We run limb-fitting clinics and lease powered hands to wearers; hands come back, are repaired in the clinic and go out again, and each wearer gets a new socket.
We need a left myoelectric prosthetic hand with its below-elbow socket.

1. Volume is 200 a year, at €9,000 or less each, complete.
2. It must pinch with thumb and index finger, hold a key, grip a handle, make a fist, and point.
3. Each outstretched finger presses with 5.5 N at its pad, the thumb with 11 N. One digit lifts 0.25 kg.
4. The empty fingers close fully within 1.2 s.
5. A grip must hold with the power off.
6. Size: at most 190 mm from wrist face to fingertip, 100 mm across the four knuckles and 105 mm across the forearm.
7. Mass: at most 900 g complete, and 450 g for the hand.
8. It must use our stock parts: the 40 mm quick-release wrist (plug flange 36 mm) with its four-way coaxial contact, and two skin electrodes, 27 x 18 x 9.5 mm, fed with 7.4 V.
9. We supply a scan of each limb. The reference limb is an oval of 67 x 77 mm at the elbow, with the wrist face 200 mm from the elbow and the stump ending 100 mm short of that face. The socket stays on without straps.
10. Surfaces on the skin meet ISO 10993 and stand daily sweat.
11. One charge gives 600 grips. The switch and charging point are within reach while it is worn.
12. Use is dry, indoors and out, at 0 to 40 °C. It needn't survive immersion.
13. With hand tools, a clinic changes a fingertip in 5 minutes and a whole finger in 30.

The maker should be a small medical-device firm with its own machining and assembly, and the usual suppliers of mouldings, castings, printed and sheet parts, electronics, drives and batteries.

The designer's answer:

**What a fingertip asks of its knuckle**

I start with 5.5 N on an outstretched finger, because it sizes the drives. The middle finger is the worst: its pad is 74 mm from the knuckle, measured square to the push, and 37 mm from the middle joint. If one motor bends both joints, the outer one turns 1.62 times as fast near the open end. The knuckle therefore needs 5.5 N x (74 + 1.62 x 37) mm = 0.74 N m. Lifting 0.25 kg takes 2.45 N x 134 mm = 0.33 N m, which the drive should give without strain.

**One motor in the palm, or one in each digit**

A single palm motor with cords to four fingers is the cheap layout. But pointing needs the index finger straight while the others close, so each cord needs a clutch, and changing a finger means setting a cord again. I put a motor in each finger's first segment, one in the thumb, and one in the palm that swings the thumb across.

Width then rules the motor. A 10 mm gearmotor fits a housing 12.6 mm wide, and the hand measures about 87 mm over the knuckles. A 16 mm motor would give the torque easily, but adds 6 mm to each of four fingers: 111 mm, over the limit.

**Holding without current**

With a gear train that can be driven backwards, three fingers and the thumb holding at 0.35 A each draw 1.4 A and empty a 1,200 mAh battery in 51 minutes. A brake in every digit costs length and money. A single-start worm does the holding instead. With module 0.5 on a 6 mm pitch diameter its lead angle is 4.8 degrees. For each newton on the teeth, driving takes 0.49 N mm in the mesh, where a frictionless one would take 0.25. Backwards, the mesh returns only about 0.01 N mm, and thrust washer and journals resist with 0.17.

The worm meshes with a bronze sector of a 20-tooth wheel:

- Long drive: 0.056 N m x 20 x 0.35 efficiency = 0.39 N m rated, and 0.74 N m at the current limit. This serves three fingers and the thumb's bending.
- Short drive: 0.25 N m rated and 0.51 N m peak, for the little finger and the thumb's swing.

The little finger's pad needs 5.5 N x 90 mm = 0.50 N m. The thumb's needs 11 N x 56 mm = 0.62 N m. The same 11 N turns the swing axis back with 0.20 N m, because the thumb is twisted 12.5 degrees. Thumb and swing are covered; the middle and little fingers have next to no room for friction in the outer joint.

At peak the teeth carry 0.74 N m / 5 mm = 148 N. The worm slides on the motor shaft's flats, so this thrust goes into the housing and spares the gearhead. The worm is hardened stainless and the sector phosphor bronze, so the sector wears first. The 3 mm axles are hardened and ground, and run in acetal bushes that see about 8 MPa at the knuckle in a grip, and 31 MPa in the thinner ear of the middle joint, where creep must be worked out.

**The outer joint**

A second motor won't fit in a fingertip, and a cord stretches. Two 1.2 mm spring wires per finger, crossing from above the knuckle axle to below the middle one, turn the outer segment from 15 to 119 degrees while the knuckle turns 90. In the fist each pulls about 80 N. Its bow stands 1 mm off the line of pull, so the stress is 80/1.13 + 80 x 1/0.17 = about 540 MPa, which is why it is spring steel. Its fatigue life is to be tested. The wires run beside the housing, under a silicone sleeve 18 mm wide.

**Metal from solid, skins from moulds**

At 200 hands a year, casting dies for the frame and tools for three palm covers would weigh on every unit. Frame, carriers, housings and forks are milled from 7075, and the covers are laser-sintered in PA12. Cutters set inside corners of about 1 and 1.5 mm. Silicone skins do get moulds: they wear, and leased hands use many. One drive design in two lengths serves all six axes, which also keeps the clinics' stock small.

Each finger's carrier has a foot with two M2 screws. They tighten on steel spacers, with a 1 mm rubber pad squeezed to 0.8 mm beneath, so a knocked finger can give a little.

**A socket that takes the bending**

Laminating on a cast is the usual way, but we are sent a scan, so both shells are sintered from it: 2.5 mm walls outside and 2 mm inside. The inner one is to be smoothed and lacquered against sweat, which isn't in the model yet. Its two wings reach 24 mm past the rim and narrow from 67 to about 54 mm above the elbow, which replaces straps.

Four fingers pressing on a table put 22 N far ahead of the socket. I don't want to leave that moment to three rim screws in one plane. Two saddles in the outer shell therefore seat the inner one's end, 67 mm ahead of the screws and on average 268 mm behind the finger pads: 22 N x 268 / 67 = 88 N at the rim.

Cells beside the stump would thicken the forearm, so they lie between its end and the wrist. The electrodes' 7.4 V settles on two lithium cells in series. The charge module, with fuse and switch, stands in a 27 x 9 mm slot near the wrist. The wrist and its contact are bought, as are the gearmotors. A loop-tape patch goes on the outer shell.

**Wires past a moving knuckle**

Each finger's two motor leads lie in a rebate of the housing, bend round its hub close to the axle and plug into the board under the back cover. There are no encoders: motor current finds the object, and metal stops mark the ends of travel. All motors at their limits take 4 x 0.67 + 2 x 0.5 = 3.7 A, or 3.8 A with the rest, against a 4 A fuse and contact. A resettable fuse holds less at 40 °C, so the controller must cap the sum lower.

**Building and mending it**

Each drive is built and its end float set on the bench. It is lowered over its sector, and the axle goes through. Lid, sleeve and fork follow, the wires' pins are riveted, and the tip snaps on. Fingers, thumb unit and board go on the frame, and the covers close with four screws from below. To change a finger, the clinic undoes those four, pulls one plug and removes two screws. A fingertip pulls off over its barbs.

**Check against the brief**

1. Volume suits the processes. Price: not costed; quotes are needed. Shared drives, machining from solid and sintered covers serve it.
2. Grips: each digit moves alone and the travel is there. How the pads meet is to be tested.
3. Force: met on calculation at the thumb, 13 N; not shown at the fingers. The middle one gives 5.5 N (the least, with nothing to spare) before friction in its outer joint and the little one hardly more, so both need stronger motors; the motors' estimated torque is to be tested. 0.25 kg needs 0.33 of 0.39 N m at the middle finger, and 0.22 of 0.25 at the little one.
4. Closing: 90/96 = 0.94 s, and 1.0 s for the little finger, at idle speed. Within 1.2 s isn't shown until drag and low cells are measured.
5. Holding: to be tested, above all under vibration.
6. Size: met, with about 171 of 190, 87 of 100 and 95 of 105 mm.
7. Mass: met by estimate, 800 of 900 g complete and 400 of 450 g for the hand.
8. Stock parts: met for wrist and electrodes; the contact needs an added fuse and doubled supply leads, which its supplier has yet to confirm.
9. Fit without straps: to be tested on the wearer, after working out the strain of wings that spring open by 13 mm.
10. Skin contact: the lacquer and the rubber round the electrodes are to be tested.
11. Charge: two seconds at 1.9 A is 1.06 mAh a grip, so 600 take 630 of 1,200 mAh. Standby is to be tested. Switch and charging point: met, about 20 mm behind the wrist face.
12. Dry use: the board's varnish has yet to be specified, and the joints have no seals. Temperature is to be tested.
13. Service times: to be tested.

Some weak spots stay open:

- There is no slip clutch. The teeth yield near 3.3 N m, which is only 25 N on an outstretched pad, so a fall can break a drive. The buyer must say which falls count; a clutch may be needed.
- At peak torque the tooth flanks are near what bronze bears, so their wear has to be calculated.
- The gearmotors are shorter than common catalogue units, and their figures are estimates for the class; a maker must confirm them.
- The electrode cables bear only 1 A, so the wrist contact needs a 0.1 A fuse that its supplier must confirm.
- Replacing a spring wire means drilling out rivets and laser-welding a new one, so the clinic must change the whole finger.

design.py (build123d, millimetres) builds the pieces and their assembly, and ends with product, the parts list, where each made piece names the folder of its shop programs. Its other words: bodies: what moves as one, the first standing still; joins: how the copies of a body hold; joints: a tree, each at 0 in the pose drawn; stops: copies that meet at the end of a range; loops: pins that close a linkage; couples: gears, screws, belts and cables; order: each copy with the way it comes from, and how far; show: about six seconds of the product at work; stands: false if it is held, hung or bolted down; mounted: what a wall, door or bench holds; yearly: how many are made in a year; spec: the ratings, loads, sizes and flows of such a product; drives: what moves each axis; tools: tool points with their payload; harnesses: wires and cables with their ends, holds and runs, cut to length. Part 1 of 3:

FILE: design.py
"""Myoelectric left hand with six worm drives, on a below-elbow socket.

Hand and socket: X from the wrist face toward the fingers, Y toward the little finger, Z out of the back of the hand.
A digit's pieces: origin on its axle, x toward its tip, y along the axle, z toward its back.
"""

import functools
import math
from bisect import bisect
from collections import namedtuple
from itertools import accumulate

from build123d import *


# Worm drive, the same at all six axes
# Mesh, journals and thrust faces are packed with MoS2 grease. The motor's peak puts 150 N on the teeth; they yield near 660 N, or 3.3 N m.
MODULE, TEETH, PRESSURE_ANGLE, BACKLASH = 0.5, 20, 25, 0.03
WORM_D, WORM_HALF, SECTOR_W, SECTOR_RIM_R = 6, 2.4, 5, 5.75
SECTOR_R = MODULE * TEETH / 2
CENTRES = SECTOR_R + WORM_D / 2
LEAD = math.pi * MODULE
LEAD_ANGLE = math.degrees(math.atan(MODULE / WORM_D))  # 4.8 degrees: the worm holds a grip without current
FLANK = math.tan(math.radians(PRESSURE_ANGLE))
THREAD_W = LEAD / 2 - 0.1  # the steel thread leaves the bronze teeth the greater share of the pitch
WORM_TIP_D, WORM_ROOT_D, THROAT_R = WORM_D + 2 * MODULE, WORM_D - 2.5 * MODULE, WORM_D / 2 - MODULE
GROOVE_ROOT_W = LEAD - THREAD_W - 2.5 * MODULE * FLANK
INNER_JOURNAL_D, INNER_JOURNAL_X, OUTER_JOURNAL_D, OUTER_JOURNAL_X = 3.2, 5.3, 2, -4.5
SECTOR_FLAT_X, SECTOR_FLAT_Z, NOTCH_X, NOTCH_HALF = -4.6, -3.3, -3.05, 1.205
PLAY, PRESS, END_FLOAT, LEAD_IN = 0.03, 0.03, 0.02, 0.3  # off a running shaft; onto a pressed one; of the worm, set by the end cap
WASHER_D, WASHER_T, GUIDE_FLANGE_T = 5, 0.5, 0.5
INNER_FLANGE_D, INNER_GUIDE_L, OUTER_FLANGE_D, OUTER_GUIDE_D, OUTER_GUIDE_L = 6.2, 2.5, 4.6, 3.2, 2.2
INNER_GUIDE_BORE, OUTER_GUIDE_BORE = 3.22, 2.04  # both close when pressed in, and the outer one is centred only by the cap's thread
CAP_D, CAP_PITCH, CAP_THREAD_L, CAP_NECK_D, CAP_L, CAP_REAMED, CAP_DRILLED = 8, 0.5, 1.8, 6, 3.6, 1.9, 2.4
CAP_X = -WORM_HALF - END_FLOAT - GUIDE_FLANGE_T - CAP_L
SPANNER_HOLES, SPANNER_HOLE_D, SPANNER_HOLE_L = [(0, 2.5), (0, -2.5)], 1.2, 1.2
CAP_SCREW_X, SET_SCREW_L = -3.6, 3

# Gearmotor
MOTOR_D, MOTOR_X, GEARHEAD_L, NOSE_D, NOSE_L = 10, 7, 11, 5, 1.5
MOTOR_SCREW_X, MOTOR_FLAT_R, MOTOR_FLAT_W = 9, 4.7, 2.2  # a set screw on the flat of the gearhead's front flange takes its torque and sets its tabs
SHAFT_D, SHAFT_FLATS, SHAFT_END_X, KEYED_L = 2, 1.5, 2.5, 3
MOTOR_SHORT_OF = 6  # from the motor's back to the middle axle

# Drive housing
LONG, SHORT = 41, 37  # knuckle axle to middle axle
HALF_W, TOP, BOTTOM, CORNER_R = 6.3, 14.1, 1.9, 4
ROOT_X, ROOT_BOTTOM, LUG_R = -6.6, 3.2, 2.9
TOE_X, TOE_Z, TOE_L, CHIN_X, CHIN_Z = 1.2, -4.3, 2.2, 11, 0.3  # the toes stop the closed digit
WORM_BORE_D, WORM_BORE_X, CAP_TAPPED = CAP_D - CAP_PITCH, WORM_HALF + WASHER_T + GUIDE_FLANGE_T, 2.4
MIDDLE_Z, EAR_R, EAR_Y = 9, 2.9, 5.05
LID_L, CRADLE_SHORT_OF, HEEL_BACK, NOSE_BACK = 9.5, 4.8, 4.65, 4.1  # measured back from the middle axle
LEAD_WAY_Y, LEAD_WAY_Z = 4.7, 5  # rebate for the motor leads
SLOT_HALF, SLOT_STEPS = SECTOR_W / 2 + 0.15, [(6.1, 3.2), (5.2, 4.2), (4.4, 5), (3.4, 5.4)]  # room of the sector: half length and height
KEYWAY_X, KEYWAY_DEEP = (16, 22), 0.4  # across the short housing's back, for the frame's rib
AXLE_D, BUSH_D, BUSH_FLANGE_D, BUSH_SEAT_Y, LID_HOLE_D = 3, 4, 4.6, 5.9, 4.1
BUSH_BORE, SIDE_PLAY = 3.03, 0.05  # a bore closes by 0.03 when its bush is pressed in
BUSH_L = BUSH_SEAT_Y - SECTOR_W / 2 - 0.1
AXLE_SCREW_HEAD_D, AXLE_SCREW_HEAD_T, AXLE_SCREW_L = 5, 0.5, 3
AXLE_THREAD_L, AXLE_DRILL_L = 3.7, 4.6

# Knuckle carrier
CHEEK_IN, CHEEK_OUT, CHEEK_BACK, CHEEK_R, CHEEK_TOP = 8.1, 9.7, -9, 3.1, 9.3
THUMB_CHEEK_IN, THUMB_CHEEK_OUT = 6.45, 8.2
SEAT_D, SEAT_DEEP = 5.2, 0.7
AXLE_L, THUMB_AXLE_L = 2 * (CHEEK_OUT - SEAT_DEEP), 2 * (THUMB_CHEEK_OUT - SEAT_DEEP)
WALL_X, WALL_HALF = -6.7, 3  # the wall stops the open finger
SHELF_X, TONGUE_HALF_W, TONGUE_HALF_T = -3.1, SECTOR_W / 2 + SIDE_PLAY, 1.2
FOOT_X, FOOT_Z, FOOT_HALF_W, FOOT_HALF_T, FOOT_HOLES = -19, 1.6, 5, 1.3, (-11.8, -16.4)
FOOT_BOTTOM, FOOT_TOP = FOOT_Z - FOOT_HALF_T, FOOT_Z + FOOT_HALF_T

# Crossed four-bar to the second segment; at the motor's peak a wire pulls 23 N open and 80 N in the fist
LINK_PIN, LINK_EYE = (3.6, 6.9), (5.8, -3.3)  # on the carrier; on the fork
LINK_D, LINK_RISE, LINK_BOW, LINK_BOW_R, LINK_TAIL = 1.2, 9, 14, 30, 1.3
LINK_RETURN = 7  # a second bend leads the wire into its eyelet along the line of pull
EYELET_R, EYELET_T, EYELET_BORE, EYELET_NECK_X, EYELET_NECK_HALF = 2.2, 1, 2.05, -3.3, 1.45
EYELET_SLOT_X, EYELET_SLOT_W = -1.8, 1.3  # the wire ends on the slot's floor
LINK_PIN_D, LINK_PIN_HEAD_D, LINK_PIN_HEAD_T, LINK_PIN_END, CROSS_HOLE_D = 2.5, 3.3, 0.4, 6.35, 1.22
LINK_PIN_RECESS_D, LINK_PIN_RECESS_L = 1.4, 0.8
EYE_PIN_D, EYE_PIN_HEAD_D, EYE_PIN_HEAD_T = EYELET_BORE - PLAY, 2.8, 0.25  # a shoulder rivet: its head keeps the eyelet on
EYE_SHANK_D, EYE_SINK_D = 1.6, 2.5  # its shank is riveted flush into the cheek
FERRULE_D, FERRULE_L = 1.6, 3  # crimped on the bench, it sets the link's length against the pin
LINK_Y, LINK_BOW_X = CHEEK_IN - PLAY - FERRULE_D / 2, LINK_PIN_D / 2 + FERRULE_L
KNUCKLE_TRAVEL, MIDDLE_OPEN = 90, 15

# Second segment
FORK_IN, FORK_RELIEF, FORK_OUT, FORK_L, FORK_TOP, FORK_BOTTOM, FORK_EDGE_R = 6.45, 7.9, 9, 11.5, 3.3, -5.5, 1.5
BRIDGE_X, BRIDGE_SLOPE, SCOOP_X = 5.8, [(8.8, 0.8), (FORK_L, -3.1)], 3
FACET_Y, FACET_TURN, FACET_FALL = 1.5, 42, 10  # the bridge falls away to both sides of its crown
FORK_EYE_X, FORK_EYE_Z = 2, -2.6  # the link swings ahead of and below this corner
CORE_HALF, CORE_Z, CORE_END, SHORT_CORE_END = 4, (-2.6, 0), 33, 23
BARB_X, BARB_L, BARB_H, CORE_FLARE = 16.5, 2.8, 1.1, 1.6  # the fingertip snaps over the core's barbs
TIP_LENGTHS = {"Long fingertip": 45, "Fingertip": 42, "Short fingertip": 29.5}
NAIL_L, STRETCH = 16, 0.2  # silicone is drawn over its core by this much a side
SLEEVE_X, SLEEVE_SHORT_OF, LINK_WAY_Y, LINK_WAY_Z = 7.5, 8.3, 8.1, 9
SLEEVE_SEAM_H, SLEEVE_SEAM_Z = 0.15, (4.3, 4.8)
SKIRT_R, SKIRT_T, SKIRT_HALF_W, SKIRT_ANGLE = 6.1, 1, 3.3, 38  # it covers the sector on the gripping side

Finger = namedtuple("Finger", "name x y z fan flexion length tip")
FINGERS = [
    Finger("index", 82, -23.3, 7.4, -6.5, 14.5, LONG, "Fingertip"),
    Finger("middle", 86.7, -1, 7.4, 0.5, 9.5, LONG, "Long fingertip"),
    Finger("ring", 87, 20.6, 7.4, 10.5, 6.5, LONG, "Fingertip"),
    Finger("little", 81, 41, 3.4, 18.5, 9.5, SHORT, "Short fingertip"),
]
INDEX, MIDDLE, RING, LITTLE = FINGERS

# Thumb; spread, it closes on the side of the index finger, and swung in, on the fingertips
SWING_AT, SWING, SWING_OPEN, SWING_TRAVEL = (28, -14.5, -18.6), 21.5, 17, 95
THUMB_REACH, THUMB_AHEAD, THUMB_RISE, THUMB_LEAN, THUMB_TWIST, THUMB_TRAVEL = 30.9, 8.8, 1.5, 17.5, 12.5, 82
ARM_TOP, ARM_HALF_W, THUMB_SLEEVE_X = 5.3, 4.2, 3.8
SWING_STOP_Z = (ROOT_BOTTOM - SHELF_X * math.sin(math.radians(SWING_OPEN))) / math.cos(math.radians(SWING_OPEN))  # the platform's shelf stops the spread thumb
THUMB_CHEEK = [(CHEEK_BACK, -CHEEK_R, 0), (0.5, 4.1, 7.2), (CHEEK_BACK, 13.2, 0)]
PANEL_D, THUMB_WINDOW = 8, 14.5
THUMB_HEEL_Y, THUMB_HEEL_Z = (-4.5, 1.5), (BOTTOM + STRETCH - MIDDLE_Z, -3.5)  # the core's heel, beside the leads' way out
CLAMP_X, CLAMP_SCREW_XS, CLAMP_SCREW_Y, CLAMP_HALF, CLAMP_R = (11.5, 24), (14, 19.3), 9, 11.5, 2
CLAMP_Z, CLAMP_NIP = (-0.8, TOP - KEYWAY_DEEP), 0.02  # its legs bottom on the frame, so it nips the housing by less than the motor's play

# Palm frame and what it carries
FRAME_X, FRAME_BOTTOM, FRAME_FLOOR, FRAME_RIM, FRAME_STEP_X, FRAME_STEP_Z = 11, -5.3, -2.3, 1, 51.5, -1
WELL_X, BOARD_RELIEF = 42, 0.3
ADAPTOR_T, ADAPTOR_SQUEEZE, FOOT_SPACER_D, SEAT_FRONT, SEAT_BACK, SEAT_HALF = 1, 0.2, 3, -9.5, -19.5, 5
WRIST_BLOCK_X, WRIST_BLOCK_Y, WRIST_BLOCK_TOP = 19.5, (7, 14), 5
BOARD_T = 1
BOARD_OUTLINE = [(22, -15.5, 1), (56, -15.5, 1), (56, 30, 1), (46, 30, 1), (34, 18, 1), (22, 18, 1)]
BOARD_HOLES = [(25, 14), (46, 25), (43.5, -12)]
COVER_SCREWS = [(59.5, -7), (59.5, 28.5), (15, 17.5), (48, -19.5)]  # two in the hollow; the last one holds the side cover
BUZZER_AT = (61.5, 9)
PLUGS = {"index": (53, -12), "middle": (53, 3), "ring": (53, 16), "little": (53, 26), "thumb": (25.5, -11.5), "swing": (31, 14), "buzzer": (53, 9.5)}

# Covers
COVER_WALL, SEAM, LIP_R, PILLAR_D, INSERT_D, INSERT_L = 1.8, 0.3, 1.3, 5.6, 3, 4
KNUCKLE_EDGE = [(65, -36), (70, -24), (76.8, -16.5), (81.8, -10), (81.4, -1), (84.5, 9.5), (81.8, 20), (81.5, 30), (75.5, 40), (69.5, 47), (60, 54)]
HOLLOW_X, HOLLOW_Z, HOLLOW_SLOPE, HOLLOW_R = 56.3, -3, 52, 8  # the closed fingers' tips lie in it
SIDE_SEAM = [(5, -5.8), (26, -0.5), (37, 1), (45, 0.2), (53, -2.8), (61, -5.4), (72, -5)]  # seen along its lean
SEAM_LEAN, SIDE_COVER_Y = 45, -13  # the seam runs square through the wall, so both covers end in a full edge
WEB_X, WEB_Y = 65, -24  # from here on, the web over the index knuckle hangs on the back cover

# Wrist
RING_D, COUPLING_D, PLUG_D, PLUG_FLANGE_D, NECK_D, CONTACT_D = 49, 40, 33, 36, 30, 12  # 40 mm prosthetic quick-release wrist
FACE_RING_T, FACE_RING_BORE, COUPLING_X, RING_X, PLUG_X, PLUG_FACE_X = 2.6, 36.6, -15, -16.5, -13, 0.3
FACE_SCREW_R, FACE_SCREW_ANGLES, FACE_SCREW_SUNK = 21.8, [a + half for half in (0, 180) for a in (93, 127, 152)], 1.3
FACE_NOTCH_D, FACE_NOTCH_ANGLES = 2, (82, 101)
RADIAL_X, SOCKET_SCREW_ANGLES, LOCK_SCREW_ANGLES = -5.5, (166, 256, 346), (114, 138)
WRIST_SCREW_R, WRIST_SCREW_SUNK, FRAME_SCREW_ANGLES, PLUG_SCREW_ANGLES = 10.5, 3.2, (0, 180), (60, 120, 240, 300)
STATOR_L, ROTOR_L, SUPPLY_SOCKET_Y, SIGNAL_SOCKET = 7, 7, 5, (4.1, -3.5)

# Socket
SOCKET_WALL, LINER_WALL, ELBOW_X = 2.5, 2, -200
LIMB_Y, LIMB_Z, RIM_SCREW_X, RIM_SCREW_ANGLES = 11, -5.5, -184, (135, 255, 15)
RIM_BOSS_D, RIM_BOSS_H, RIM_INSERT_L = 8, 1.6, 3
SADDLE_X, SADDLE_OPENING, SADDLE_PLAY = (-119, -114), 35, 0.2  # the liner's end seats in them; cells and electrodes pass between
WING_X, WING_Z = -224, (-26, 4)  # the liner's wings spring over the elbow's condyles and close above them
SLOT_L, SLOT_W = 27, 9
ELECTRODE, ELECTRODE_X, ELECTRODE_R = (27, 18, 9.5), -128, 25.5
MOUNT_Z, MOUNT_T, MOUNT_GAP, MOUNT_RIM = 5, 1, 3.5, 2.5  # each electrode floats on a rubber diaphragm
CELL, CELL_X, CELL_Y, CELL_ZS = (34, 51.5, 6), -68.5, 8, (-12.8, -4.7)
MODULE_L, MODULE_W, MODULE_H, PANEL_RISE = 14, 25, 11, 2.8
CELL_SOCKET, MODULE_LEAD_Z = (-3.5, 5), -7.5  # the cells' sockets face the wrist opening

# Skins: x, y0, y1, z0, z1, fullness (above, below), height of the widest line
SOCKET_ROWS = [
    (ELBOW_X, -27.5, 49.5, -54, 33.5, 2, -5.5),
    (-170, -33, 51.5, -52.5, 40, 2, -3.5),
    (-135, -39, 51.5, -50.5, 42.5, 2, -3),
    (-100, -45, 50, -48.6, 44, 2, -2.5),
    (-70, -43.5, 46.5, -46, 42, 2, -2),
    (-40, -37.5, 40, -40.5, 36.5, 2, -2),
    (-15, -30.5, 33.5, -32, 30.5, 2, -1),
    (-0.6, -26, 26, -26, 26, 2, 0),
]
LINER_SIZES = [(WING_X - 2, 28.5, -50, 30), (-214, 32.5, -50.5, 30), (-202, 35.4, -50.8, 30.2), (-186, 35, -48.6, 30), (-168, 33, -46.5, 29), (-148, 30.4, -44.5, 27), (-112, 28, -39.5, 24.5), (-86, 26, -35.5, 22)]  # x, half width, bottom, top
LINER_ROWS = [(x, LIMB_Y - half, LIMB_Y + half, z0, z1, 2, LIMB_Z) for x, half, z0, z1 in LINER_SIZES]  # oval, 67 x 77 at the condyles, so it can't turn on the stump
PALM_ROWS = [
    (9, -22.5, 26, -19, 17.5, (2.3, 3), -3),
    (20, -23.5, 31.5, -23.5, 21.5, (2.4, 3.5), -5),
    (40, -25.5, 40.5, -23, 24, (2.7, 3.5), -4),
    (60, -28.8, 47.5, -11.3, 25, (3.2, 6), 2),
    (74, -31.5, 48.5, -6.5, 24.5, (3.4, 6), 6),
    (88, -31.5, 47.5, 4.5, 23.5, (3.4, 5), 9),
]
THUMB_ROWS = [
    (THUMB_SLEEVE_X, -8.1, 8.1, -2.4, 15.1, 3.2, 6.4),
    (21, -8.3, 8.3, -2.4, 15.3, 3, 6.4),
    (31, -8.5, 8.5, -2.5, 17, 2.8, 6.6),
    (42, -8.3, 8.3, -2.4, 15.7, 2.6, 6.4),
    (54, -8.4, 8.4, -4.1, 16.3, 2.4, 6.2),
    (69, -7.8, 7.8, -3, 16, 2.3, 6.4),
]
THUMB_BASE_ROWS = [
    (-34, -9, 8.4, -11, 16, 3.4, 3.5),
    (-22, -9, 9, -7.3, 13.6, 3.8, 3.5),
    (CHEEK_BACK - 0.1, -8.4, 9.5, -4.8, 11.9, 7, 3.5),
]

CLAMP_TAPPED, WRIST_TAPPED, FACE_TAPPED = (6, 7), (5.5, 6.7), (4.5, 5.6)  # depth of thread and of drilling
MILL_R, SMALL_MILL_R = 1.55, 1.05  # inside corners left by the 3 and 2 mm cutters
CUT = Mode.SUBTRACT
SIDES = (1, -1)


# ---- Sketches and features ----


def polar(r, degrees):
    return r * math.cos(math.radians(degrees)), r * math.sin(math.radians(degrees))


def outline(corners):
    """A polygon of (u, v) or (u, v, corner radius)."""
    points = [c[:2] for c in corners]
    clockwise = sum(a[0] * b[1] - a[1] * b[0] for a, b in zip(points, points[1:] + points[:1])) < 0
    with BuildSketch() as sketch:
        Polygon(*(points[::-1] if clockwise else points), align=None)
        for u, v, radius in (c for c in corners if len(c) > 2 and c[2]):
            fillet(sketch.vertices().sort_by_distance((u, v, 0))[0], radius)
    return sketch.sketch


def mirrored(half):
    """Corners on one side of the u axis, and their twins on the other."""
    return half + [(u, -v, *radius) for u, v, *radius in reversed(half)]


def rect(u0, u1, v0, v1, radius=0):
    return outline([(u0, v0, radius), (u1, v0, radius), (u1, v1, radius), (u0, v1, radius)])


def hull(circles):
    """The outline drawn taut round circles (u, v, radius), which are listed anticlockwise."""
    pairs = list(zip(circles, circles[1:] + circles[:1]))
    normals = [math.degrees(math.atan2(b[1] - a[1], b[0] - a[0]) - math.acos((a[2] - b[2]) / math.dist(a[:2], b[:2]))) for a, b in pairs]
    with BuildSketch() as sketch:
        with BuildLine():
            for (a, b), normal, following in zip(pairs, normals, normals[1:] + normals[:1]):
                Line(*(Vector(c[:2]) + polar(c[2], normal) for c in (a, b)))
                if b[2]:
                    CenterArc(b[:2], b[2], normal, (following - normal) % 360)
        make_face()
    return sketch.sketch


def curved(points, *corners):
    """A spline through points, closed by straight lines through corners."""
    with BuildSketch() as sketch:
        with BuildLine():
            Spline(*points)
            Polyline(points[-1], *corners, points[0])
        make_face()
    return sketch.sketch


def along_x(sketch, x0, x1, mode=Mode.ADD, at=Location()):
    """Extrudes a sketch drawn in y, z."""
    return extrude(at * (Plane.YZ.offset(x0) * sketch), x1 - x0, dir=Plane(at).x_dir, mode=mode)


def along_y(sketch, y0, y1, mode=Mode.ADD, at=Location()):
    """Extrudes a sketch drawn in x, z."""
    return extrude(at * (Plane.XZ.offset(-y0) * sketch), y1 - y0, dir=Plane(at).y_dir, mode=mode)


def along_z(sketch, z0, z1, mode=Mode.ADD, at=Location()):
    """Extrudes a sketch drawn in x, y."""
    return extrude(at * (Plane.XY.offset(z0) * sketch), z1 - z0, dir=Plane(at).z_dir, mode=mode)


def discs(d, *centres):
    with BuildSketch() as sketch:
        with Locations(*(centres or [(0, 0)])):
            Circle(d / 2)
    return sketch.sketch


def turned(profile, mode=Mode.ADD, at=Location()):
    """Revolves a closed profile of (diameter, z) about z."""
    half = Plane.XZ * outline([(d / 2, z) for d, z in profile])
    return revolve(at * half, Axis.Z.located(at), mode=mode)


def tapped(d, pitch, thread, drilled, at):
    """A blind tapped hole down from the origin of at, ending in the drill's point."""
    core = d - pitch
    turned([(0, 0), (d, 0), (d, -thread), (core, -thread), (core, -drilled), (0, -drilled - 0.3 * core)], CUT, at)


def countersunk(d, at):
    """A 90 degree lead-in, d wide at the origin of at."""
    turned([(0, 0), (d, 0), (0, -d / 2)], CUT, at)


def round_panel(x, z, y0, y1):
    """The groove that marks the round panel of a hinge cap."""
    along_y(discs(PANEL_D, (x, z)) - discs(PANEL_D - 1, (x, z)), y0, y1, CUT)


# ---- Lofted skins ----


def section(x, y0, y1, z0, z1, n, mid):
    """The outline across X: y0 to y1 wide at height mid, z0 to z1 high; n is 2 for an ellipse and 6 for nearly square."""
    y, half, edges = (y0 + y1) / 2, (y1 - y0) / 2, []
    for high, power in zip((z1 - mid, z0 - mid), n):
        turns = [k * math.pi / 400 for k in range(401)]
        rise = [abs(math.sin(t)) ** (2 / power) if 0 < k < 400 else 0 for k, t in enumerate(turns)]
        fine = [(x, y + half * math.copysign(abs(math.cos(t)) ** (2 / power), math.cos(t)), mid + high * r) for t, r in zip(turns, rise)]
        run = [0, *accumulate(math.dist(a, b) for a, b in zip(fine, fine[1:]))]
        spots = [(bisect(run, s := run[-1] * k / 12) - 1, s) for k in range(1, 12)]
        between = [Vector(fine[i]) + (Vector(fine[i + 1]) - fine[i]) * ((s - run[i]) / (run[i + 1] - run[i])) for i, s in spots]
        ways = [Vector(0, 0, way * high).normalized() * (run[-1] / 12) for way in SIDES]
        edges.append(Edge.make_spline([Vector(fine[0]), *between, Vector(fine[-1])], ways, parameters=list(range(13)), scale=False))
    return Wire(edges)


def domed(row, depth):
    """Rows that close the end of a skin over depth."""
    x, y0, y1, z0, z1, n, mid = row
    y = (y0 + y1) / 2
    shares = (1, 0.99, 0.97, 0.93, 0.87, 0.8, 0.7, 0.6, 0.5, 0.4, 0.3, 0.2, 0.12)
    return [(x - depth * (1 - math.sqrt(1 - f * f)), y + (y0 - y) * f, y + (y1 - y) * f, mid + (z0 - mid) * f, mid + (z1 - mid) * f, n, mid) for f in shares]


def even(rows, count):
    """Rows at even steps, on curves through the given ones that never overshoot them."""
    flat = [(*r[:5], *(r[5] if isinstance(r[5], tuple) else (r[5], r[5])), r[6]) for r in rows]
    steps = [math.hypot(b[0] - a[0], max(abs(v - u) for u, v in zip(a[1:5], b[1:5]))) for a, b in zip(flat, flat[1:])]
    rates = [[(v - u) / h for u, v in zip(a, b)] for a, b, h in zip(flat, flat[1:], steps)]
    slopes = [rates[0], *([2 * p * q / (p + q) if p * q > 0 else 0 for p, q in zip(a, b)] for a, b in zip(rates, rates[1:])), rates[-1]]
    out = []
    for i in range(count):
        s, k = i * sum(steps) / (count - 1), 0
        while k < len(steps) - 1 and s > steps[k]:
            s, k = s - steps[k], k + 1
        t, h = s / steps[k], steps[k]
        ends = zip(flat[k], flat[k + 1], slopes[k], slopes[k + 1])
        r = [(1 + 2 * t) * (1 - t) ** 2 * a + t * (1 - t) ** 2 * h * p + t * t * (3 - 2 * t) * b + t * t * (t - 1) * h * q for a, b, p, q in ends]
        out.append((*r[:5], (r[5], r[6]), r[7]))
    return out


def skin(rows, wall=0, dome=0, count=20):
    """A smooth solid through rows; with wall, the room inside it, which runs past its open ends."""
    if wall:
        near = [(rows[max(k - 1, 0)], rows[min(k + 1, len(rows) - 1)]) for k in range(len(rows))]
        inset = [[wall * math.hypot(1, (b[i] - a[i]) / (b[0] - a[0])) * (1 if i % 2 else -1) for i in range(1, 5)] for a, b in near]
        shift = [-1, *[0] * (len(rows) - 2), -wall if dome else 1]
        rows = [(r[0] + dx, *(v + d for v, d in zip(r[1:5], by)), *r[5:]) for r, by, dx in zip(rows, inset, shift)]
    if dome:
        rows = rows[:-1] + domed(rows[-1], dome - wall)
    return Solid.make_loft([section(*r) for r in even(rows, count)])


# ---- Places ----

Z_TO_X, Z_TO_BACK, FLIP = Rot(0, 90, 0), Rot(0, -90, 0), Rot(180, 0, 0)
HAND = Pos(-1.8, 0.5, 40.5) * Rot(0, 0, -77) * Rot(0, 5, 0) * Rot(-12, 0, 0)
SWING_IN_HAND = Pos(*SWING_AT) * Rot(0, 0, 90)
ARM_ON_PLATFORM = Pos(-THUMB_REACH, -THUMB_AHEAD, THUMB_RISE) * Rot(0, 0, 180 + THUMB_LEAN) * Rot(90 - THUMB_TWIST, 0, 0)  # in the middle plane of the thumb's foot
THUMB_ON_PLATFORM = ARM_ON_PLATFORM * Pos(0, 0, -FOOT_Z)
SLOT_IN_HAND = Rot(-13, 0, 0) * Pos(-20, 0, 31.5) * Rot(0, 14, 0) * Rot(0, 0, -11)
MODULE_IN_HAND = SLOT_IN_HAND * Pos(-4.5, 0, -3.2)
LIMB = Pos(0, LIMB_Y, LIMB_Z)
ELECTRODES_IN_HAND = [LIMB * Rot(-90 * side, 0, 0) * Pos(ELECTRODE_X, 0, ELECTRODE_R) for side in SIDES]


def seat(finger):
    return Pos(finger.x, finger.y, finger.z) * Rot(0, 0, finger.fan)


def spot(finger, x, y, radius=0):
    """A corner in the palm's plan, given from a finger's knuckle."""
    return (*tuple((seat(finger) * Pos(x, y)).position)[:2], radius)


def radial(x, angle, r):
    """On the forearm's axis at x, with z pointing outward at angle from Y."""
    return Pos(x, 0, 0) * Rot(angle - 90, 0, 0) * Pos(0, 0, r)


def sideways(side, y, x=0, z=0):
    """On one side of a digit, with z pointing outward."""
    return Pos(x, side * y, z) * Rot(-90 * side, 0, 0)


def link_length(length):
    eye = Pos(length, 0, MIDDLE_Z) * Rot(0, MIDDLE_OPEN, 0) * Pos(LINK_EYE[0], 0, LINK_EYE[1])
    return (eye.position - (LINK_PIN[0], 0, LINK_PIN[1])).length


def middle_angle(length, flexion):
    """The middle joint's angle that the links give: 15 degrees open, 119 closed."""
    pin = (Rot(0, -flexion, 0) * Pos(LINK_PIN[0], 0, LINK_PIN[1])).position - (length, 0, MIDDLE_Z)
    crank = math.hypot(*LINK_EYE)
    spread = math.acos((pin.length**2 + crank**2 - link_length(length) ** 2) / (2 * pin.length * crank))
    return math.degrees(math.atan2(LINK_EYE[1], LINK_EYE[0]) - math.atan2(pin.Z, pin.X) - spread) % 360


def link_legs(length):
    """The straight lengths of a link between its two bends and after them."""
    bends = Vector(LINK_BOW_X, -LINK_BOW_R) + polar(2 * LINK_BOW_R, 90 - LINK_BOW) - polar(LINK_BOW_R, 90 - LINK_BOW + LINK_RETURN)
    rest = (Vector(polar(link_length(length), -LINK_RISE)) - bends).rotate(Axis.Z, LINK_BOW)
    to_eye = rest.Y / math.sin(math.radians(LINK_RETURN))
    return rest.X - to_eye * math.cos(math.radians(LINK_RETURN)), to_eye + EYELET_SLOT_X


def knuckle(finger):
    return HAND * seat(finger)


def first_segment(finger):
    return knuckle(finger) * Rot(0, finger.flexion, 0)


def nose(finger):
    return first_segment(finger) * Pos(finger.length, 0, MIDDLE_Z)


def second_segment(finger):
    return nose(finger) * Rot(0, middle_angle(finger.length, finger.flexion), 0)


def link_place(finger):
    """On the link pins' axis, with x along the links' first leg."""
    pin = knuckle(finger) * Pos(LINK_PIN[0], 0, LINK_PIN[1])
    eye = (pin.inverse() * second_segment(finger) * Pos(LINK_EYE[0], 0, LINK_EYE[1])).position
    return pin * Rot(0, -math.degrees(math.atan2(eye.Z, eye.X)) - LINK_RISE, 0)


def eyelet_place(finger):
    """On the eye pins' axis, with x along the links' last leg."""
    x, z = polar(link_length(finger.length), -LINK_RISE)
    return link_place(finger) * Pos(x, 0, z) * Rot(0, LINK_BOW - LINK_RETURN, 0)


# ---- Drive ----


def housing_section(grow=0):
    w, r = HALF_W + grow, CORNER_R + grow
    return outline([(-w, BOTTOM - grow), (w, BOTTOM - grow), (w, TOP + grow, r), (-w, TOP + grow, r)])


def make_drive_housing(length=LONG):
    ear_top, ear_bottom, cradle_x = MIDDLE_Z + EAR_R, MIDDLE_Z - EAR_R, length - CRADLE_SHORT_OF
    lug = hull([(-LUG_R, ROOT_BOTTOM, 0), (0, 0, LUG_R), (TOE_X, -LUG_R, 0), (TOE_X, ROOT_BOTTOM, 0)])
    with BuildPart() as housing:
        along_x(housing_section(), ROOT_X, cradle_x)
        along_y(rect(length - LID_L, length, ear_top, TOP), -HALF_W, HALF_W, CUT)
        along_y(rect(ROOT_X, 0, BOTTOM, ROOT_BOTTOM), -HALF_W, HALF_W, CUT)
        ear = hull([(cradle_x - 1, ear_bottom, 0), (length, MIDDLE_Z, EAR_R), (cradle_x - 1, ear_top, 0)])
        for side in SIDES:
            along_y(rect(ROOT_X, cradle_x, BOTTOM, LEAD_WAY_Z), side * LEAD_WAY_Y, side * HALF_W, CUT)
            along_y(ear, side * EAR_Y, side * HALF_W)
        along_x(housing_section(), ROOT_X, length + EAR_R + 1, Mode.INTERSECT)
        along_y(lug + rect(TOE_X, TOE_X + TOE_L, TOE_Z, CHIN_Z) + rect(TOE_X, CHIN_X, CHIN_Z, BOTTOM), -LEAD_WAY_Y, LEAD_WAY_Y)
        along_y(discs(2 * LUG_R), -HALF_W, HALF_W)  # the leads bend round this hub
        rims = housing.edges(Select.LAST).filter_by(GeomType.CIRCLE).group_by(Axis.Y)
        chamfer(rims[0] + rims[-1], LEAD_IN)
        for half, height in SLOT_STEPS:
            along_z(rect(-half, half, -SLOT_HALF, SLOT_HALF, SMALL_MILL_R), TOE_Z, height, CUT)
        along_z(rect(cradle_x - 4, length, 1.8, HALF_W + 2, MILL_R), BOTTOM, ear_bottom, CUT)  # the leads' way out
        axis = (0, CENTRES)
        along_x(discs(CAP_D, axis), ROOT_X, ROOT_X + CAP_TAPPED, CUT)  # M8 x 0.5
        along_x(discs(WORM_BORE_D, axis), ROOT_X, WORM_BORE_X, CUT)
        along_x(discs(NOSE_D, axis), WORM_BORE_X, MOTOR_X, CUT)  # 5 H7, reamed through: it lines up inner guide and gearhead
        along_x(discs(MOTOR_D, axis), MOTOR_X, length, CUT)  # 10 H7
        along_y(discs(BUSH_D, (0, 0), (length, MIDDLE_Z)), -HALF_W, HALF_W, CUT)
        along_y(discs(BUSH_FLANGE_D + 0.1, (0, 0), (length, MIDDLE_Z)), BUSH_SEAT_Y, HALF_W, CUT)
        along_y(discs(BUSH_FLANGE_D + 0.1), -HALF_W, -BUSH_SEAT_Y, CUT)
        along_z(discs(2, (CAP_SCREW_X, 0)), CENTRES, TOP, CUT)
        along_z(discs(2, (MOTOR_SCREW_X, 0)), CHIN_Z, CENTRES, CUT)
        if length == SHORT:
            along_y(rect(*KEYWAY_X, TOP - KEYWAY_DEEP, TOP), -HALF_W, HALF_W, CUT)
    return housing.part


def make_short_housing():
    return make_drive_housing(SHORT)


def worm_profile():
    """Diameter and z, from the outer journal to the keyed one."""
    outer, inner = OUTER_JOURNAL_D - PLAY, INNER_JOURNAL_D - PLAY
    thread = [(WORM_TIP_D - 2 * LEAD_IN, -WORM_HALF), (WORM_TIP_D, LEAD_IN - WORM_HALF), (WORM_TIP_D, WORM_HALF), (inner, WORM_HALF)]
    return [(outer - 2 * LEAD_IN, OUTER_JOURNAL_X), (outer, OUTER_JOURNAL_X + LEAD_IN), (outer, -WORM_HALF), *thread, (inner, INNER_JOURNAL_X)]


def make_worm():
    end, depth = INNER_JOURNAL_X, 2.3 * MODULE
    root, mouth = GROOVE_ROOT_W / 2, GROOVE_ROOT_W / 2 + depth * FLANK
    r = WORM_ROOT_D / 2
    with BuildPart() as groove:
        with BuildLine() as path:
            Helix(LEAD, LEAD, WORM_D / 2)
        sweep(Plane.XZ * outline([(r, -root), (r + depth, -mouth), (r + depth, mouth), (r, root)]), path.line, is_frenet=True)
    with BuildPart() as worm:
        turned([(0, OUTER_JOURNAL_X), *worm_profile(), (0, end)])
        for turn in range(-3, 2):
            add(Pos(0, 0, (turn + 0.5) * LEAD) * groove.part, mode=CUT)
        along_z(discs(SHAFT_D) & rect(-SHAFT_D, SHAFT_D, -SHAFT_FLATS / 2, SHAFT_FLATS / 2), end - KEYED_L, end, CUT)  # it slides on the shaft's flats, so thrust spares the gearhead
        along_z(discs(SHAFT_FLATS), end - KEYED_L - 1, end, CUT)
        countersunk(SHAFT_D + LEAD_IN, Pos(0, 0, end))
    return worm.part


def mesh_at(off):
    """Pressure angle, width on the pitch circle and root radius of the gap that the worm needs, off from the sector's middle plane."""

    def depth(r):
        return math.sqrt(max(r * r - off * off, 0))

    middle = (depth(WORM_TIP_D / 2) + max(depth(THROAT_R), CENTRES - SECTOR_RIM_R)) / 2
    r = math.hypot(middle, off)
    flank = FLANK * middle / r
    gap = THREAD_W + BACKLASH + (WORM_D - 2 * r) * FLANK - (WORM_D - 2 * middle) * flank
    return math.atan(flank), gap, CENTRES - depth(WORM_D / 2 + 1.25 * MODULE)


def tooth_gap(off):
    """The involute gap's outline in that plane."""
    angle, gap, root = mesh_at(off)
    base, mouth = SECTOR_R * math.cos(angle), SECTOR_RIM_R + 0.1
    middle = off * math.tan(math.radians(LEAD_ANGLE)) / SECTOR_R

    def on_flank(r, side):
        roll = math.acos(min(base / r, 1))
        half = gap / (2 * SECTOR_R) + math.tan(roll) - roll - math.tan(angle) + angle
        return polar(r, math.degrees(middle + side * half))

    left, right = ([on_flank(r, side) for r in (root, (root + mouth) / 2, mouth)] for side in SIDES)
    with BuildSketch(Plane.XY.offset(off)) as sketch:
        with BuildLine():
            ThreePointArc(*right)
            Line(right[-1], left[-1])
            ThreePointArc(*left[::-1])
            Line(left[0], right[0])
        make_face()
    return sketch.sketch


def sector_profile():
    d, half = 2 * SECTOR_RIM_R, SECTOR_W / 2
    return [(d - 2 * LEAD_IN, half), (d, half - LEAD_IN), (d, LEAD_IN - half), (d - 2 * LEAD_IN, -half)]


def make_sector():
    """A throated worm wheel: its teeth wrap the worm and bear along a line."""
    half, rim = SECTOR_W / 2, SECTOR_RIM_R
    sections = [tooth_gap((half + 0.1) * k / 3) for k in range(-3, 4)]
    with BuildPart() as gap:
        loft(sections)
    notch = [(SECTOR_FLAT_X, NOTCH_HALF + 0.5), (SECTOR_FLAT_X + 0.5, NOTCH_HALF), (NOTCH_X, NOTCH_HALF)]
    with BuildPart() as sector:
        turned([(AXLE_D, half), *sector_profile(), (AXLE_D, -half)])
        Torus(CENTRES, THROAT_R, mode=CUT)
        with PolarLocations(0, TEETH, 360 / TEETH):
            add(gap.part, mode=CUT)
        for face in (Location(), FLIP):
            countersunk(AXLE_D + 2 * LEAD_IN, face * Pos(0, 0, half))
        along_z(rect(SECTOR_FLAT_X, rim + 1, -rim - 1, -SECTOR_FLAT_Z), -half, half, Mode.INTERSECT)
        along_z(outline(mirrored(notch)), -half, half, CUT)  # the carrier's tongue anchors it here
    return sector.part


def guide_profile(seat, flange, length):
    d = seat + PRESS
    return [(d - LEAD_IN, length), (d, length - LEAD_IN), (d, GUIDE_FLANGE_T), (flange, GUIDE_FLANGE_T), (flange, 0)]


def inner_guide_profile():
    return guide_profile(NOSE_D, INNER_FLANGE_D, INNER_GUIDE_L)


def outer_guide_profile():
    return guide_profile(OUTER_GUIDE_D, OUTER_FLANGE_D, OUTER_GUIDE_L)


def bush_profile(cheek, length=BUSH_L):
    """It is pressed in up to its flange, which fills the room up to the cheek."""
    d = BUSH_D + PRESS
    flange = cheek - SIDE_PLAY - BUSH_SEAT_Y
    edge = min(flange / 3, 0.5)
    return [(d - 0.3, length), (d, length - 0.4), (d, 0), (BUSH_FLANGE_D, 0), (BUSH_FLANGE_D, edge - flange), (BUSH_FLANGE_D - 2 * edge, -flange)]


def middle_bush_profile():
    return bush_profile(FORK_IN, BUSH_SEAT_Y + FORK_IN - SIDE_PLAY)


def bored(profile, bore):
    with BuildPart() as bush:
        turned([(bore, profile[0][1]), *profile, (bore, profile[-1][1])])
    return bush.part


def make_inner_guide():
    return bored(inner_guide_profile(), INNER_GUIDE_BORE)


def make_outer_guide():
    return bored(outer_guide_profile(), OUTER_GUIDE_BORE)


def make_spacer_bush():
    return bored(bush_profile(CHEEK_IN), BUSH_BORE)


def make_plain_bush():
    return bored(bush_profile(THUMB_CHEEK_IN), BUSH_BORE)


def make_middle_bush():
    """It runs through both ears and pins the slide lid; the fork's cheeks shut it in."""
    return bored(middle_bush_profile(), BUSH_BORE)


def make_thrust_washer():
    return bored([(WASHER_D, WASHER_T), (WASHER_D, 0)], INNER_JOURNAL_D)


def end_cap_profile():
    neck = [(CAP_NECK_D, CAP_L), (CAP_NECK_D, CAP_THREAD_L)]
    return [*neck, (CAP_D - 2 * LEAD_IN, CAP_THREAD_L), (CAP_D, CAP_THREAD_L - LEAD_IN), (CAP_D, 0)]


def make_end_cap():
    """Its M8 x 0.5 thread takes the worm's thrust and sets the end float; the cap screw, tightened on its neck, locks it."""
    with BuildPart() as cap:
        turned([(0, CAP_L), *end_cap_profile(), (0, 0)])
        along_z(discs(OUTER_GUIDE_D - 0.1), CAP_L - CAP_DRILLED, CAP_L, CUT)
        along_z(discs(OUTER_GUIDE_D), CAP_L - CAP_REAMED, CAP_L, CUT)
        along_z(discs(SPANNER_HOLE_D, *SPANNER_HOLES), 0, SPANNER_HOLE_L, CUT)
    return cap.part


def make_gearmotor(length=LONG):
    end, d, flat = length - MOTOR_SHORT_OF - MOTOR_X, MOTOR_D - 0.04, MOTOR_SCREW_X - MOTOR_X
    pilot = [(NOSE_D - 2 * LEAD_IN, -NOSE_L), (NOSE_D - 0.02, LEAD_IN - NOSE_L), (NOSE_D - 0.02, 0)]
    gearhead = [(SHAFT_D, 4), (SHAFT_D, -NOSE_L), *pilot, (d - 1.2, 0), (d, 0.6), (d, GEARHEAD_L)]
    with BuildPart() as motor:
        turned([(0, 4), *gearhead, (d - 0.1, GEARHEAD_L), (d - 0.1, end - 0.6), (d - 1.3, end), (0, end)])
        along_y(rect(MOTOR_FLAT_R, d, flat - MOTOR_FLAT_W / 2, flat + MOTOR_FLAT_W / 2), -d, d, CUT)
    return motor.part


def make_short_gearmotor():
    return make_gearmotor(SHORT)


def make_gearmotor_shaft():
    d, end = SHAFT_D - PLAY, SHAFT_END_X - MOTOR_X
    with BuildPart() as shaft:
        turned([(0, 4), (d, 4), (d, end + 0.4), (d - 0.8, end), (0, end)])
        along_z(discs(2 * d) - rect(-d, d, (PLAY - SHAFT_FLATS) / 2, (SHAFT_FLATS - PLAY) / 2), end, -NOSE_L, CUT)
    return shaft.part


def axle_profile(length):
    d, end = AXLE_D - PLAY, length / 2
    return [(d - 0.2, end), (d, end - 0.3), (d, 0.3 - end), (d - 0.2, -end)]


def make_axle(length=AXLE_L):
    with BuildPart() as axle:
        turned([(0, length / 2), *axle_profile(length), (0, -length / 2)])
        for end in (Location(), FLIP):
            tapped(2, 0.4, AXLE_THREAD_L, AXLE_DRILL_L, end * Pos(0, 0, length / 2))
    return axle.part


def make_thumb_axle():
    return make_axle(THUMB_AXLE_L)


# ---- Carriers ----


def shelf_bottom(travel):
    """The height at which the housing's toes meet the shelf after travel."""
    sin, cos = math.sin(math.radians(travel)), math.cos(math.radians(travel))
    return max(TOE_Z * cos - TOE_X * sin, (SHELF_X * cos - TOE_X) / sin)


def yoke(cheek, inside, outside, travel, top=FOOT_TOP):
    """Two cheeks on the axle and their bridge; its shelf stops the closed digit, and its tongue anchors the sector."""
    under, channel = shelf_bottom(travel), rect(WALL_X, 0, -TONGUE_HALF_W, TONGUE_HALF_W, MILL_R)
    along_z(rect(CHEEK_BACK, SHELF_X, -inside, inside), -CHEEK_R, top)
    along_z(rect(WALL_X, 0, -inside, inside, MILL_R), -CHEEK_R, min(under, -TONGUE_HALF_T), CUT)
    along_z(channel, -CHEEK_R, -TONGUE_HALF_T, CUT)
    along_z(channel, TONGUE_HALF_T, top, CUT)
    for side in SIDES:
        along_z(rect(WALL_X, 0, side * TONGUE_HALF_W, side * inside, MILL_R), -CHEEK_R, under, CUT)
        along_z(hull([(x, side * (inside - SMALL_MILL_R), SMALL_MILL_R) for x in (SHELF_X, 0)]), -CHEEK_R, top, CUT)  # corner relief
        along_y(cheek, side * inside, side * outside)
        along_y(discs(SEAT_D), side * (outside - SEAT_DEEP), side * outside, CUT)
    along_y(discs(AXLE_D), -outside, outside, CUT)


def foot(half_w, hole):
    """The stop wall, and the foot by which a carrier is screwed down."""
    along_z(outline(mirrored([(CHEEK_BACK, half_w), (FOOT_X, half_w, 2)])), FOOT_BOTTOM, FOOT_TOP)
    along_z(rect(CHEEK_BACK, WALL_X, -WALL_HALF, WALL_HALF, 0.8), FOOT_TOP, CHEEK_TOP)
    along_z(discs(hole, *[(x, 0) for x in FOOT_HOLES]), FOOT_BOTTOM, FOOT_TOP, CUT)


def make_knuckle_carrier():
    cheek = hull([(CHEEK_BACK, -CHEEK_R, 0), (0, 0, CHEEK_R), (*LINK_PIN, CHEEK_TOP - LINK_PIN[1]), (CHEEK_BACK, CHEEK_TOP, 0)])
    with BuildPart() as carrier:
        yoke(cheek, CHEEK_IN, CHEEK_OUT, KNUCKLE_TRAVEL)
        foot(FOOT_HALF_W, FOOT_SPACER_D + 0.1)
        along_y(discs(LINK_PIN_D, LINK_PIN), -CHEEK_OUT, CHEEK_OUT, CUT)
    return carrier.part


def make_thumb_carrier():
    with BuildPart() as carrier:
        yoke(hull(THUMB_CHEEK), THUMB_CHEEK_IN, THUMB_CHEEK_OUT, THUMB_TRAVEL)
        foot(ARM_HALF_W, 2)
    return carrier.part


def make_thumb_platform():
    arm, top = ARM_ON_PLATFORM, THUMB_RISE + ARM_HALF_W
    upright = arm * Rot(THUMB_TWIST, 0, 0)
    cheek = hull([(CHEEK_BACK, -CHEEK_R, 0), (0, 0, CHEEK_R), (SHELF_X, SWING_STOP_Z, 0), (CHEEK_BACK, SWING_STOP_Z, 0)])
    with BuildPart() as platform:
        along_y(rect(-26, CHEEK_BACK - 0.3, 0, ARM_TOP + 1.3), -ARM_HALF_W, ARM_HALF_W, at=upright)
        along_z(rect(CHEEK_BACK, 0, -12, 12), -CHEEK_R, top, CUT)
        along_y(rect(FOOT_X - 0.3, 0, -4, FOOT_HALF_T), -8, 8, CUT, arm)  # seat of the thumb's carrier
        along_y(rect(FOOT_X - 0.3, 0, ARM_TOP, 10), -8, 8, CUT, arm)
        along_z(discs(2.2, *[(x, 0) for x in FOOT_HOLES]), 0, ARM_TOP, CUT, arm)
        along_z(rect(CHEEK_BACK, WALL_X, -THUMB_CHEEK_OUT, THUMB_CHEEK_OUT), -CHEEK_R, top)
        yoke(cheek, THUMB_CHEEK_IN, THUMB_CHEEK_OUT, SWING_OPEN + SWING_TRAVEL, SWING_STOP_Z)
    return platform.part


def clamp_screws():
    return [(x, side * CLAMP_SCREW_Y) for x in CLAMP_SCREW_XS for side in SIDES]


def make_swing_clamp():
    with BuildPart() as clamp:
        along_z(rect(*CLAMP_X, -CLAMP_HALF, CLAMP_HALF, CLAMP_R), *CLAMP_Z)
        along_x(rect(-HALF_W - PLAY, HALF_W + PLAY, BOTTOM + CLAMP_NIP, TOP), *CLAMP_X, CUT)
        chamfer(clamp.edges().filter_by(Axis.X).group_by(Axis.Z)[-1].sort_by(Axis.Y)[1:3], 0.5)
        for x, y in clamp_screws():
            tapped(2, 0.4, *CLAMP_TAPPED, Pos(x, y, CLAMP_Z[1]))
    return clamp.part


def make_thumb_cap():
    face = THUMB_CHEEK_OUT + 1.3
    with BuildPart() as cap:
        along_y(hull(THUMB_CHEEK), THUMB_CHEEK_OUT, face)
        fillet(cap.faces().sort_by(Axis.Y)[-1].edges().sort_by(Axis.X)[1:], 1)
        round_panel(0.5, 4.6, face - 0.3, face)
    return cap.part

def make_knuckle_cap():
    face = -CHEEK_OUT - 1.3
    with BuildPart() as cap:
        along_y(outline([(-11, -2.8, 1), (3.8, -2.8, 3.5), (4.6, 3.2, 1), (0.9, 5.2, 1), (0.6, 10.3, 1), (-9, 14.8, 1.5), (-11, 13, 1)]), face, -6.8)
        fillet(cap.faces().sort_by(Axis.Y)[0].edges(), 0.7)
        along_y(rect(CHEEK_BACK - 0.2, 6, -6, CHEEK_TOP + 0.2), -CHEEK_OUT, 0, CUT)  # it sits over the carrier's cheek
        along_z(outline([(-9, -6.8), (1, -9), (1, -6.8)]), CHEEK_TOP, TOP + 1, CUT)
        along_x(outline([(face, 11), (face + 3, TOP + 1), (face, TOP + 1)]), -12, 0, CUT)  # its peak leans in
        along_y(outline([(-11, 10.4), (-3, 9.6), (-3, 10), (-11, 10.8)]), face, face + 0.3, CUT)  # seam
        round_panel(-3.6, 2.8, face, face + 0.3)
    return cap.part


# ---- Fingers ----


def lid():
    """The rounded nose that closes a housing, between its ears."""
    r = TOP - MIDDLE_Z
    with BuildPart() as rounded:
        along_y(hull([(0.1 - LID_L, -r, 0), (0, 0, r), (0.1 - LID_L, r, 0)]), -HALF_W, HALF_W)
        fillet([e for face in rounded.faces().filter_by(Axis.Y) for e in face.edges().sort_by(Axis.X)[1:]], CORNER_R)
        along_y(rect(-LID_L, -NOSE_BACK, -r, EAR_R + 0.05), -HALF_W, HALF_W, CUT)
        along_x(discs(MOTOR_D + 0.2, (0, CENTRES - MIDDLE_Z)), -LID_L, -NOSE_BACK, CUT)
        along_y(outline([(0.2, -r - 0.1), (-NOSE_BACK, 1 - r), (-NOSE_BACK, -r - 0.1)]), -HALF_W, HALF_W, CUT)  # room for the closed fork
        along_y(rect(-HEEL_BACK, -NOSE_BACK, 1 - r, -1.5), 0.2 - EAR_Y, -2.5)  # this heel keeps it from tipping
    return rounded.part


def ear_seats():
    for side in SIDES:
        seat_outline = hull([(-LID_L, -6, 0), (EAR_R + 0.05, -6, 0), (0, 0, EAR_R + 0.05), (-LID_L, EAR_R + 0.05, 0)])
        along_y(seat_outline, side * (EAR_Y - 0.2), side * HALF_W, CUT)
    along_y(discs(LID_HOLE_D), -HALF_W, HALF_W, CUT)


def make_slide_lid():
    with BuildPart() as slide_lid:
        add(lid())
        ear_seats()
    return slide_lid.part


def thumb_bone():
    with BuildPart() as bone:
        along_y(hull([(0, -5, 0), (16, -5, 2), (0, 4.5, 0)]), -4.5, 4.5)
    return bone.part


def make_thumb_core():
    with BuildPart() as core:
        add(lid())
        add(thumb_bone())
        along_y(rect(-HEEL_BACK, 0, *THUMB_HEEL_Z), *THUMB_HEEL_Y)  # a load on the thumb's back presses it on the housing's end
        ear_seats()
    return core.part


def make_spring_link(length=LONG):
    between, after = link_legs(length)
    with BuildPart() as link:
        with BuildLine():
            first = Line((-LINK_TAIL, 0), (LINK_BOW_X, 0))
            bow = JernArc(first @ 1, first % 1, LINK_BOW_R, -LINK_BOW)
            middle = PolarLine(bow @ 1, between, -LINK_BOW)
            back = JernArc(middle @ 1, middle % 1, LINK_BOW_R, LINK_RETURN)
            PolarLine(back @ 1, after, LINK_RETURN - LINK_BOW)
        with BuildSketch(Plane.YZ.offset(-LINK_TAIL)):
            Circle(LINK_D / 2)
        sweep()
    return link.part


def make_short_link():
    return make_spring_link(SHORT)


def make_eyelet(bore=EYELET_BORE):
    with BuildPart() as eyelet:
        along_z(hull([(EYELET_NECK_X, -EYELET_NECK_HALF, 0), (0, 0, EYELET_R), (EYELET_NECK_X, EYELET_NECK_HALF, 0)]), 0, EYELET_T)
        along_z(rect(EYELET_NECK_X, EYELET_SLOT_X, -EYELET_SLOT_W / 2, EYELET_SLOT_W / 2), 0, EYELET_T, CUT)
        along_z(discs(bore), 0, EYELET_T, CUT)
    return eyelet.part


def link_pin_profile():
    d, end = LINK_PIN_D - PLAY, LINK_PIN_END - CHEEK_OUT
    return [(d - 0.2, end), (d, end + 0.1), (d, 0.03), (LINK_PIN_HEAD_D, 0.03), (LINK_PIN_HEAD_D, LINK_PIN_HEAD_T)]


def make_link_pin():
    with BuildPart() as pin:
        turned([(0, LINK_PIN_END - CHEEK_OUT), *link_pin_profile(), (0, LINK_PIN_HEAD_T)])
        along_x(discs(CROSS_HOLE_D, (0, LINK_Y - CHEEK_OUT)), -LINK_PIN_D, LINK_PIN_D, CUT)
        along_z(discs(LINK_PIN_RECESS_D), LINK_PIN_HEAD_T - LINK_PIN_RECESS_L, LINK_PIN_HEAD_T, CUT)
    return pin.part


def make_ferrule():
    return bored([(FERRULE_D, FERRULE_L), (FERRULE_D, 0)], LINK_D)


def eye_pin_profile():
    """Journal and head, from the shoulder that bears on the inside of the cheek."""
    shoulder, end = FORK_RELIEF - FORK_OUT, FORK_IN - FORK_OUT
    return [(EYE_PIN_D, shoulder), (EYE_PIN_D, end + EYE_PIN_HEAD_T), (EYE_PIN_HEAD_D, end + EYE_PIN_HEAD_T), (EYE_PIN_HEAD_D, end)]


def make_eye_pin():
    shank = [(EYE_SINK_D, 0), (EYE_SHANK_D, (EYE_SHANK_D - EYE_SINK_D) / 2), (EYE_SHANK_D, FORK_RELIEF - FORK_OUT)]
    return bored(shank + eye_pin_profile(), 0)


def core_outline(end, less=0):
    """The tip core's plan: flared where it leaves the fork, with a barb on each edge."""
    half = CORE_HALF - less
    root = [(FORK_L - 1, half + CORE_FLARE), (FORK_L, half + CORE_FLARE), (FORK_L, half, MILL_R)]
    barb = [(BARB_X, half, SMALL_MILL_R), (BARB_X, half + BARB_H), (BARB_X + 0.5, half + BARB_H), (BARB_X + BARB_L, half, MILL_R)]
    return outline(mirrored([*root, *barb, (end - less, half, 3 - less)]))


def facet(side):
    """A facet of the fork's bridge, with x down its fall."""
    return Pos(FORK_L, side * FACET_Y, FORK_TOP) * Rot(0, 0, side * FACET_TURN) * Rot(0, FACET_FALL, 0)


def make_fork(core_end=CORE_END):
    with BuildPart() as fork:
        along_y(hull([(0, 0, FORK_TOP), (3.5, FORK_BOTTOM + 2.5, 2.5), (FORK_L, FORK_BOTTOM, 0), (FORK_L, FORK_TOP, 0)]), -FORK_OUT, FORK_OUT)
        shoulders = [(-FORK_OUT, FORK_BOTTOM), (FORK_OUT, FORK_BOTTOM), (FORK_OUT, FORK_TOP, FORK_EDGE_R), (-FORK_OUT, FORK_TOP, FORK_EDGE_R)]
        along_x(outline(shoulders), -FORK_TOP - 1, FORK_L, Mode.INTERSECT)
        along_z(rect(-10, BRIDGE_X, -FORK_IN, FORK_IN, 3), FORK_BOTTOM, FORK_TOP, CUT)
        turned([(0, 0), (2 * FORK_IN - 0.2, 0), (0, -(FORK_IN - 0.1) * math.tan(math.radians(30)))], CUT, Pos(SCOOP_X, 0, FORK_TOP))  # scoop over the slide lid
        relief = [(-5, FORK_BOTTOM), (FORK_L, FORK_BOTTOM), *BRIDGE_SLOPE[::-1], (FORK_EYE_X, BRIDGE_SLOPE[0][1]), (FORK_EYE_X, FORK_EYE_Z), (-5, FORK_EYE_Z)]
        along_y(outline(relief), -FORK_RELIEF, FORK_RELIEF, CUT)
        along_z(core_outline(core_end) - rect(0, FORK_L, -10, 10), *CORE_Z)
        along_y(discs(AXLE_D), -FORK_OUT, FORK_OUT, CUT)
        along_y(discs(EYE_SHANK_D, LINK_EYE), -FORK_OUT, FORK_OUT, CUT)
        for side in SIDES:
            countersunk(EYE_SINK_D, sideways(side, FORK_OUT, *LINK_EYE))
            along_z(rect(0, 8, -15, 15), 0, 3, CUT, facet(side))
    return fork.part


def make_short_fork():
    return make_fork(SHORT_CORE_END)


def fingertip_outside(length):
    mid = -1.8
    rows = [
        (FORK_L, -9.1, 9.1, -5.7, 3.5, 5, mid),
        (FORK_L + 2, -8.9, 8.9, -6.3, 3.6, 4, mid),
        (FORK_L + 5.5, -8.2, 8.2, -7.2, 3.7, 2.7, mid),
        (length - 10, -7.6, 7.6, -7.3, 3.4, 2.4, mid),
        (length, -6.9, 6.9, -6.5, 3, 2.4, mid),
    ]
    nail_x = max(length - NAIL_L, FORK_L + 3)
    with BuildPart() as tip:
        add(skin(rows, dome=6.5))
        along_y(outline([(nail_x - 2.5, 4.4), (nail_x, 2.3, 1), (length + 1, 0.5), (length + 1, 4.4)]), -10, 10, CUT)
        along_y(outline([(FORK_L - 0.7, -2.3), (FORK_L + 4, -9), (FORK_L - 0.7, -9)]), -10, 10, CUT)  # room for the closed fist
    return tip.part


def fingertip_room(length):
    end, half = CORE_END if length > CORE_END else SHORT_CORE_END, CORE_HALF + CORE_FLARE - STRETCH
    with BuildPart() as room:
        along_z(core_outline(end, STRETCH) + rect(-10, FORK_L - 0.5, -half, half), CORE_Z[0] + STRETCH, CORE_Z[1] - STRETCH)
    return room.part


def hollowed(outside, room):
    with BuildPart() as soft:
        add(outside)
        add(room, mode=CUT)
    return soft.part


def make_fingertip(length=TIP_LENGTHS["Fingertip"]):
    return hollowed(fingertip_outside(length), fingertip_room(length))


def make_long_fingertip():
    return make_fingertip(TIP_LENGTHS["Long fingertip"])


def make_short_fingertip():
    return make_fingertip(TIP_LENGTHS["Short fingertip"])


def skirt():
    """The part of a sleeve that hangs round the sector."""
    outer = SKIRT_R + SKIRT_T
    fan = outline([(0, 0), (2 * outer, 0), polar(2 * outer, -SKIRT_ANGLE)])
    along_y((hull([(0, 0, outer), (CHIN_X, 0, 0)]) & fan) - discs(2 * SKIRT_R), -SKIRT_HALF_W, SKIRT_HALF_W)


def sleeve_outside(length):
    end = length - SLEEVE_SHORT_OF
    rows = [(SLEEVE_X, -8.8, 8.8, -0.8, 14.7, (2.6, 4), 5.4), (SLEEVE_X + 6, -9, 9, -1.3, 14.8, (2.5, 4), 5.4), (end, -8.8, 8.8, 0.7, 15.1, (2.5, 5), 5.4)]
    with BuildPart() as sleeve:
        add(skin(rows, count=8))
        along_z(outline(mirrored([(x, half + SLEEVE_SEAM_H) for x, _, half, *_ in rows])), *SLEEVE_SEAM_Z)  # a fine seam runs along each side
        skirt()
        along_y(outline([(end + 0.7, 8.4), (end - 3.6, 2.5), (end - 7.5, 1.3), (end - 10, -2.4), (end + 0.7, -2.4)]), -10, 10, CUT)  # room for the closed fist
    return sleeve.part


def chin_room():
    along_x(rect(-LEAD_WAY_Y, LEAD_WAY_Y, CHIN_Z, ROOT_BOTTOM), -10, CHIN_X)


def sleeve_room(length):
    with BuildPart() as room:
        along_x(housing_section(-STRETCH) + rect(-LINK_WAY_Y, LINK_WAY_Y, BOTTOM + STRETCH, LINK_WAY_Z, 1.3), -10, length)
        chin_room()
    return room.part
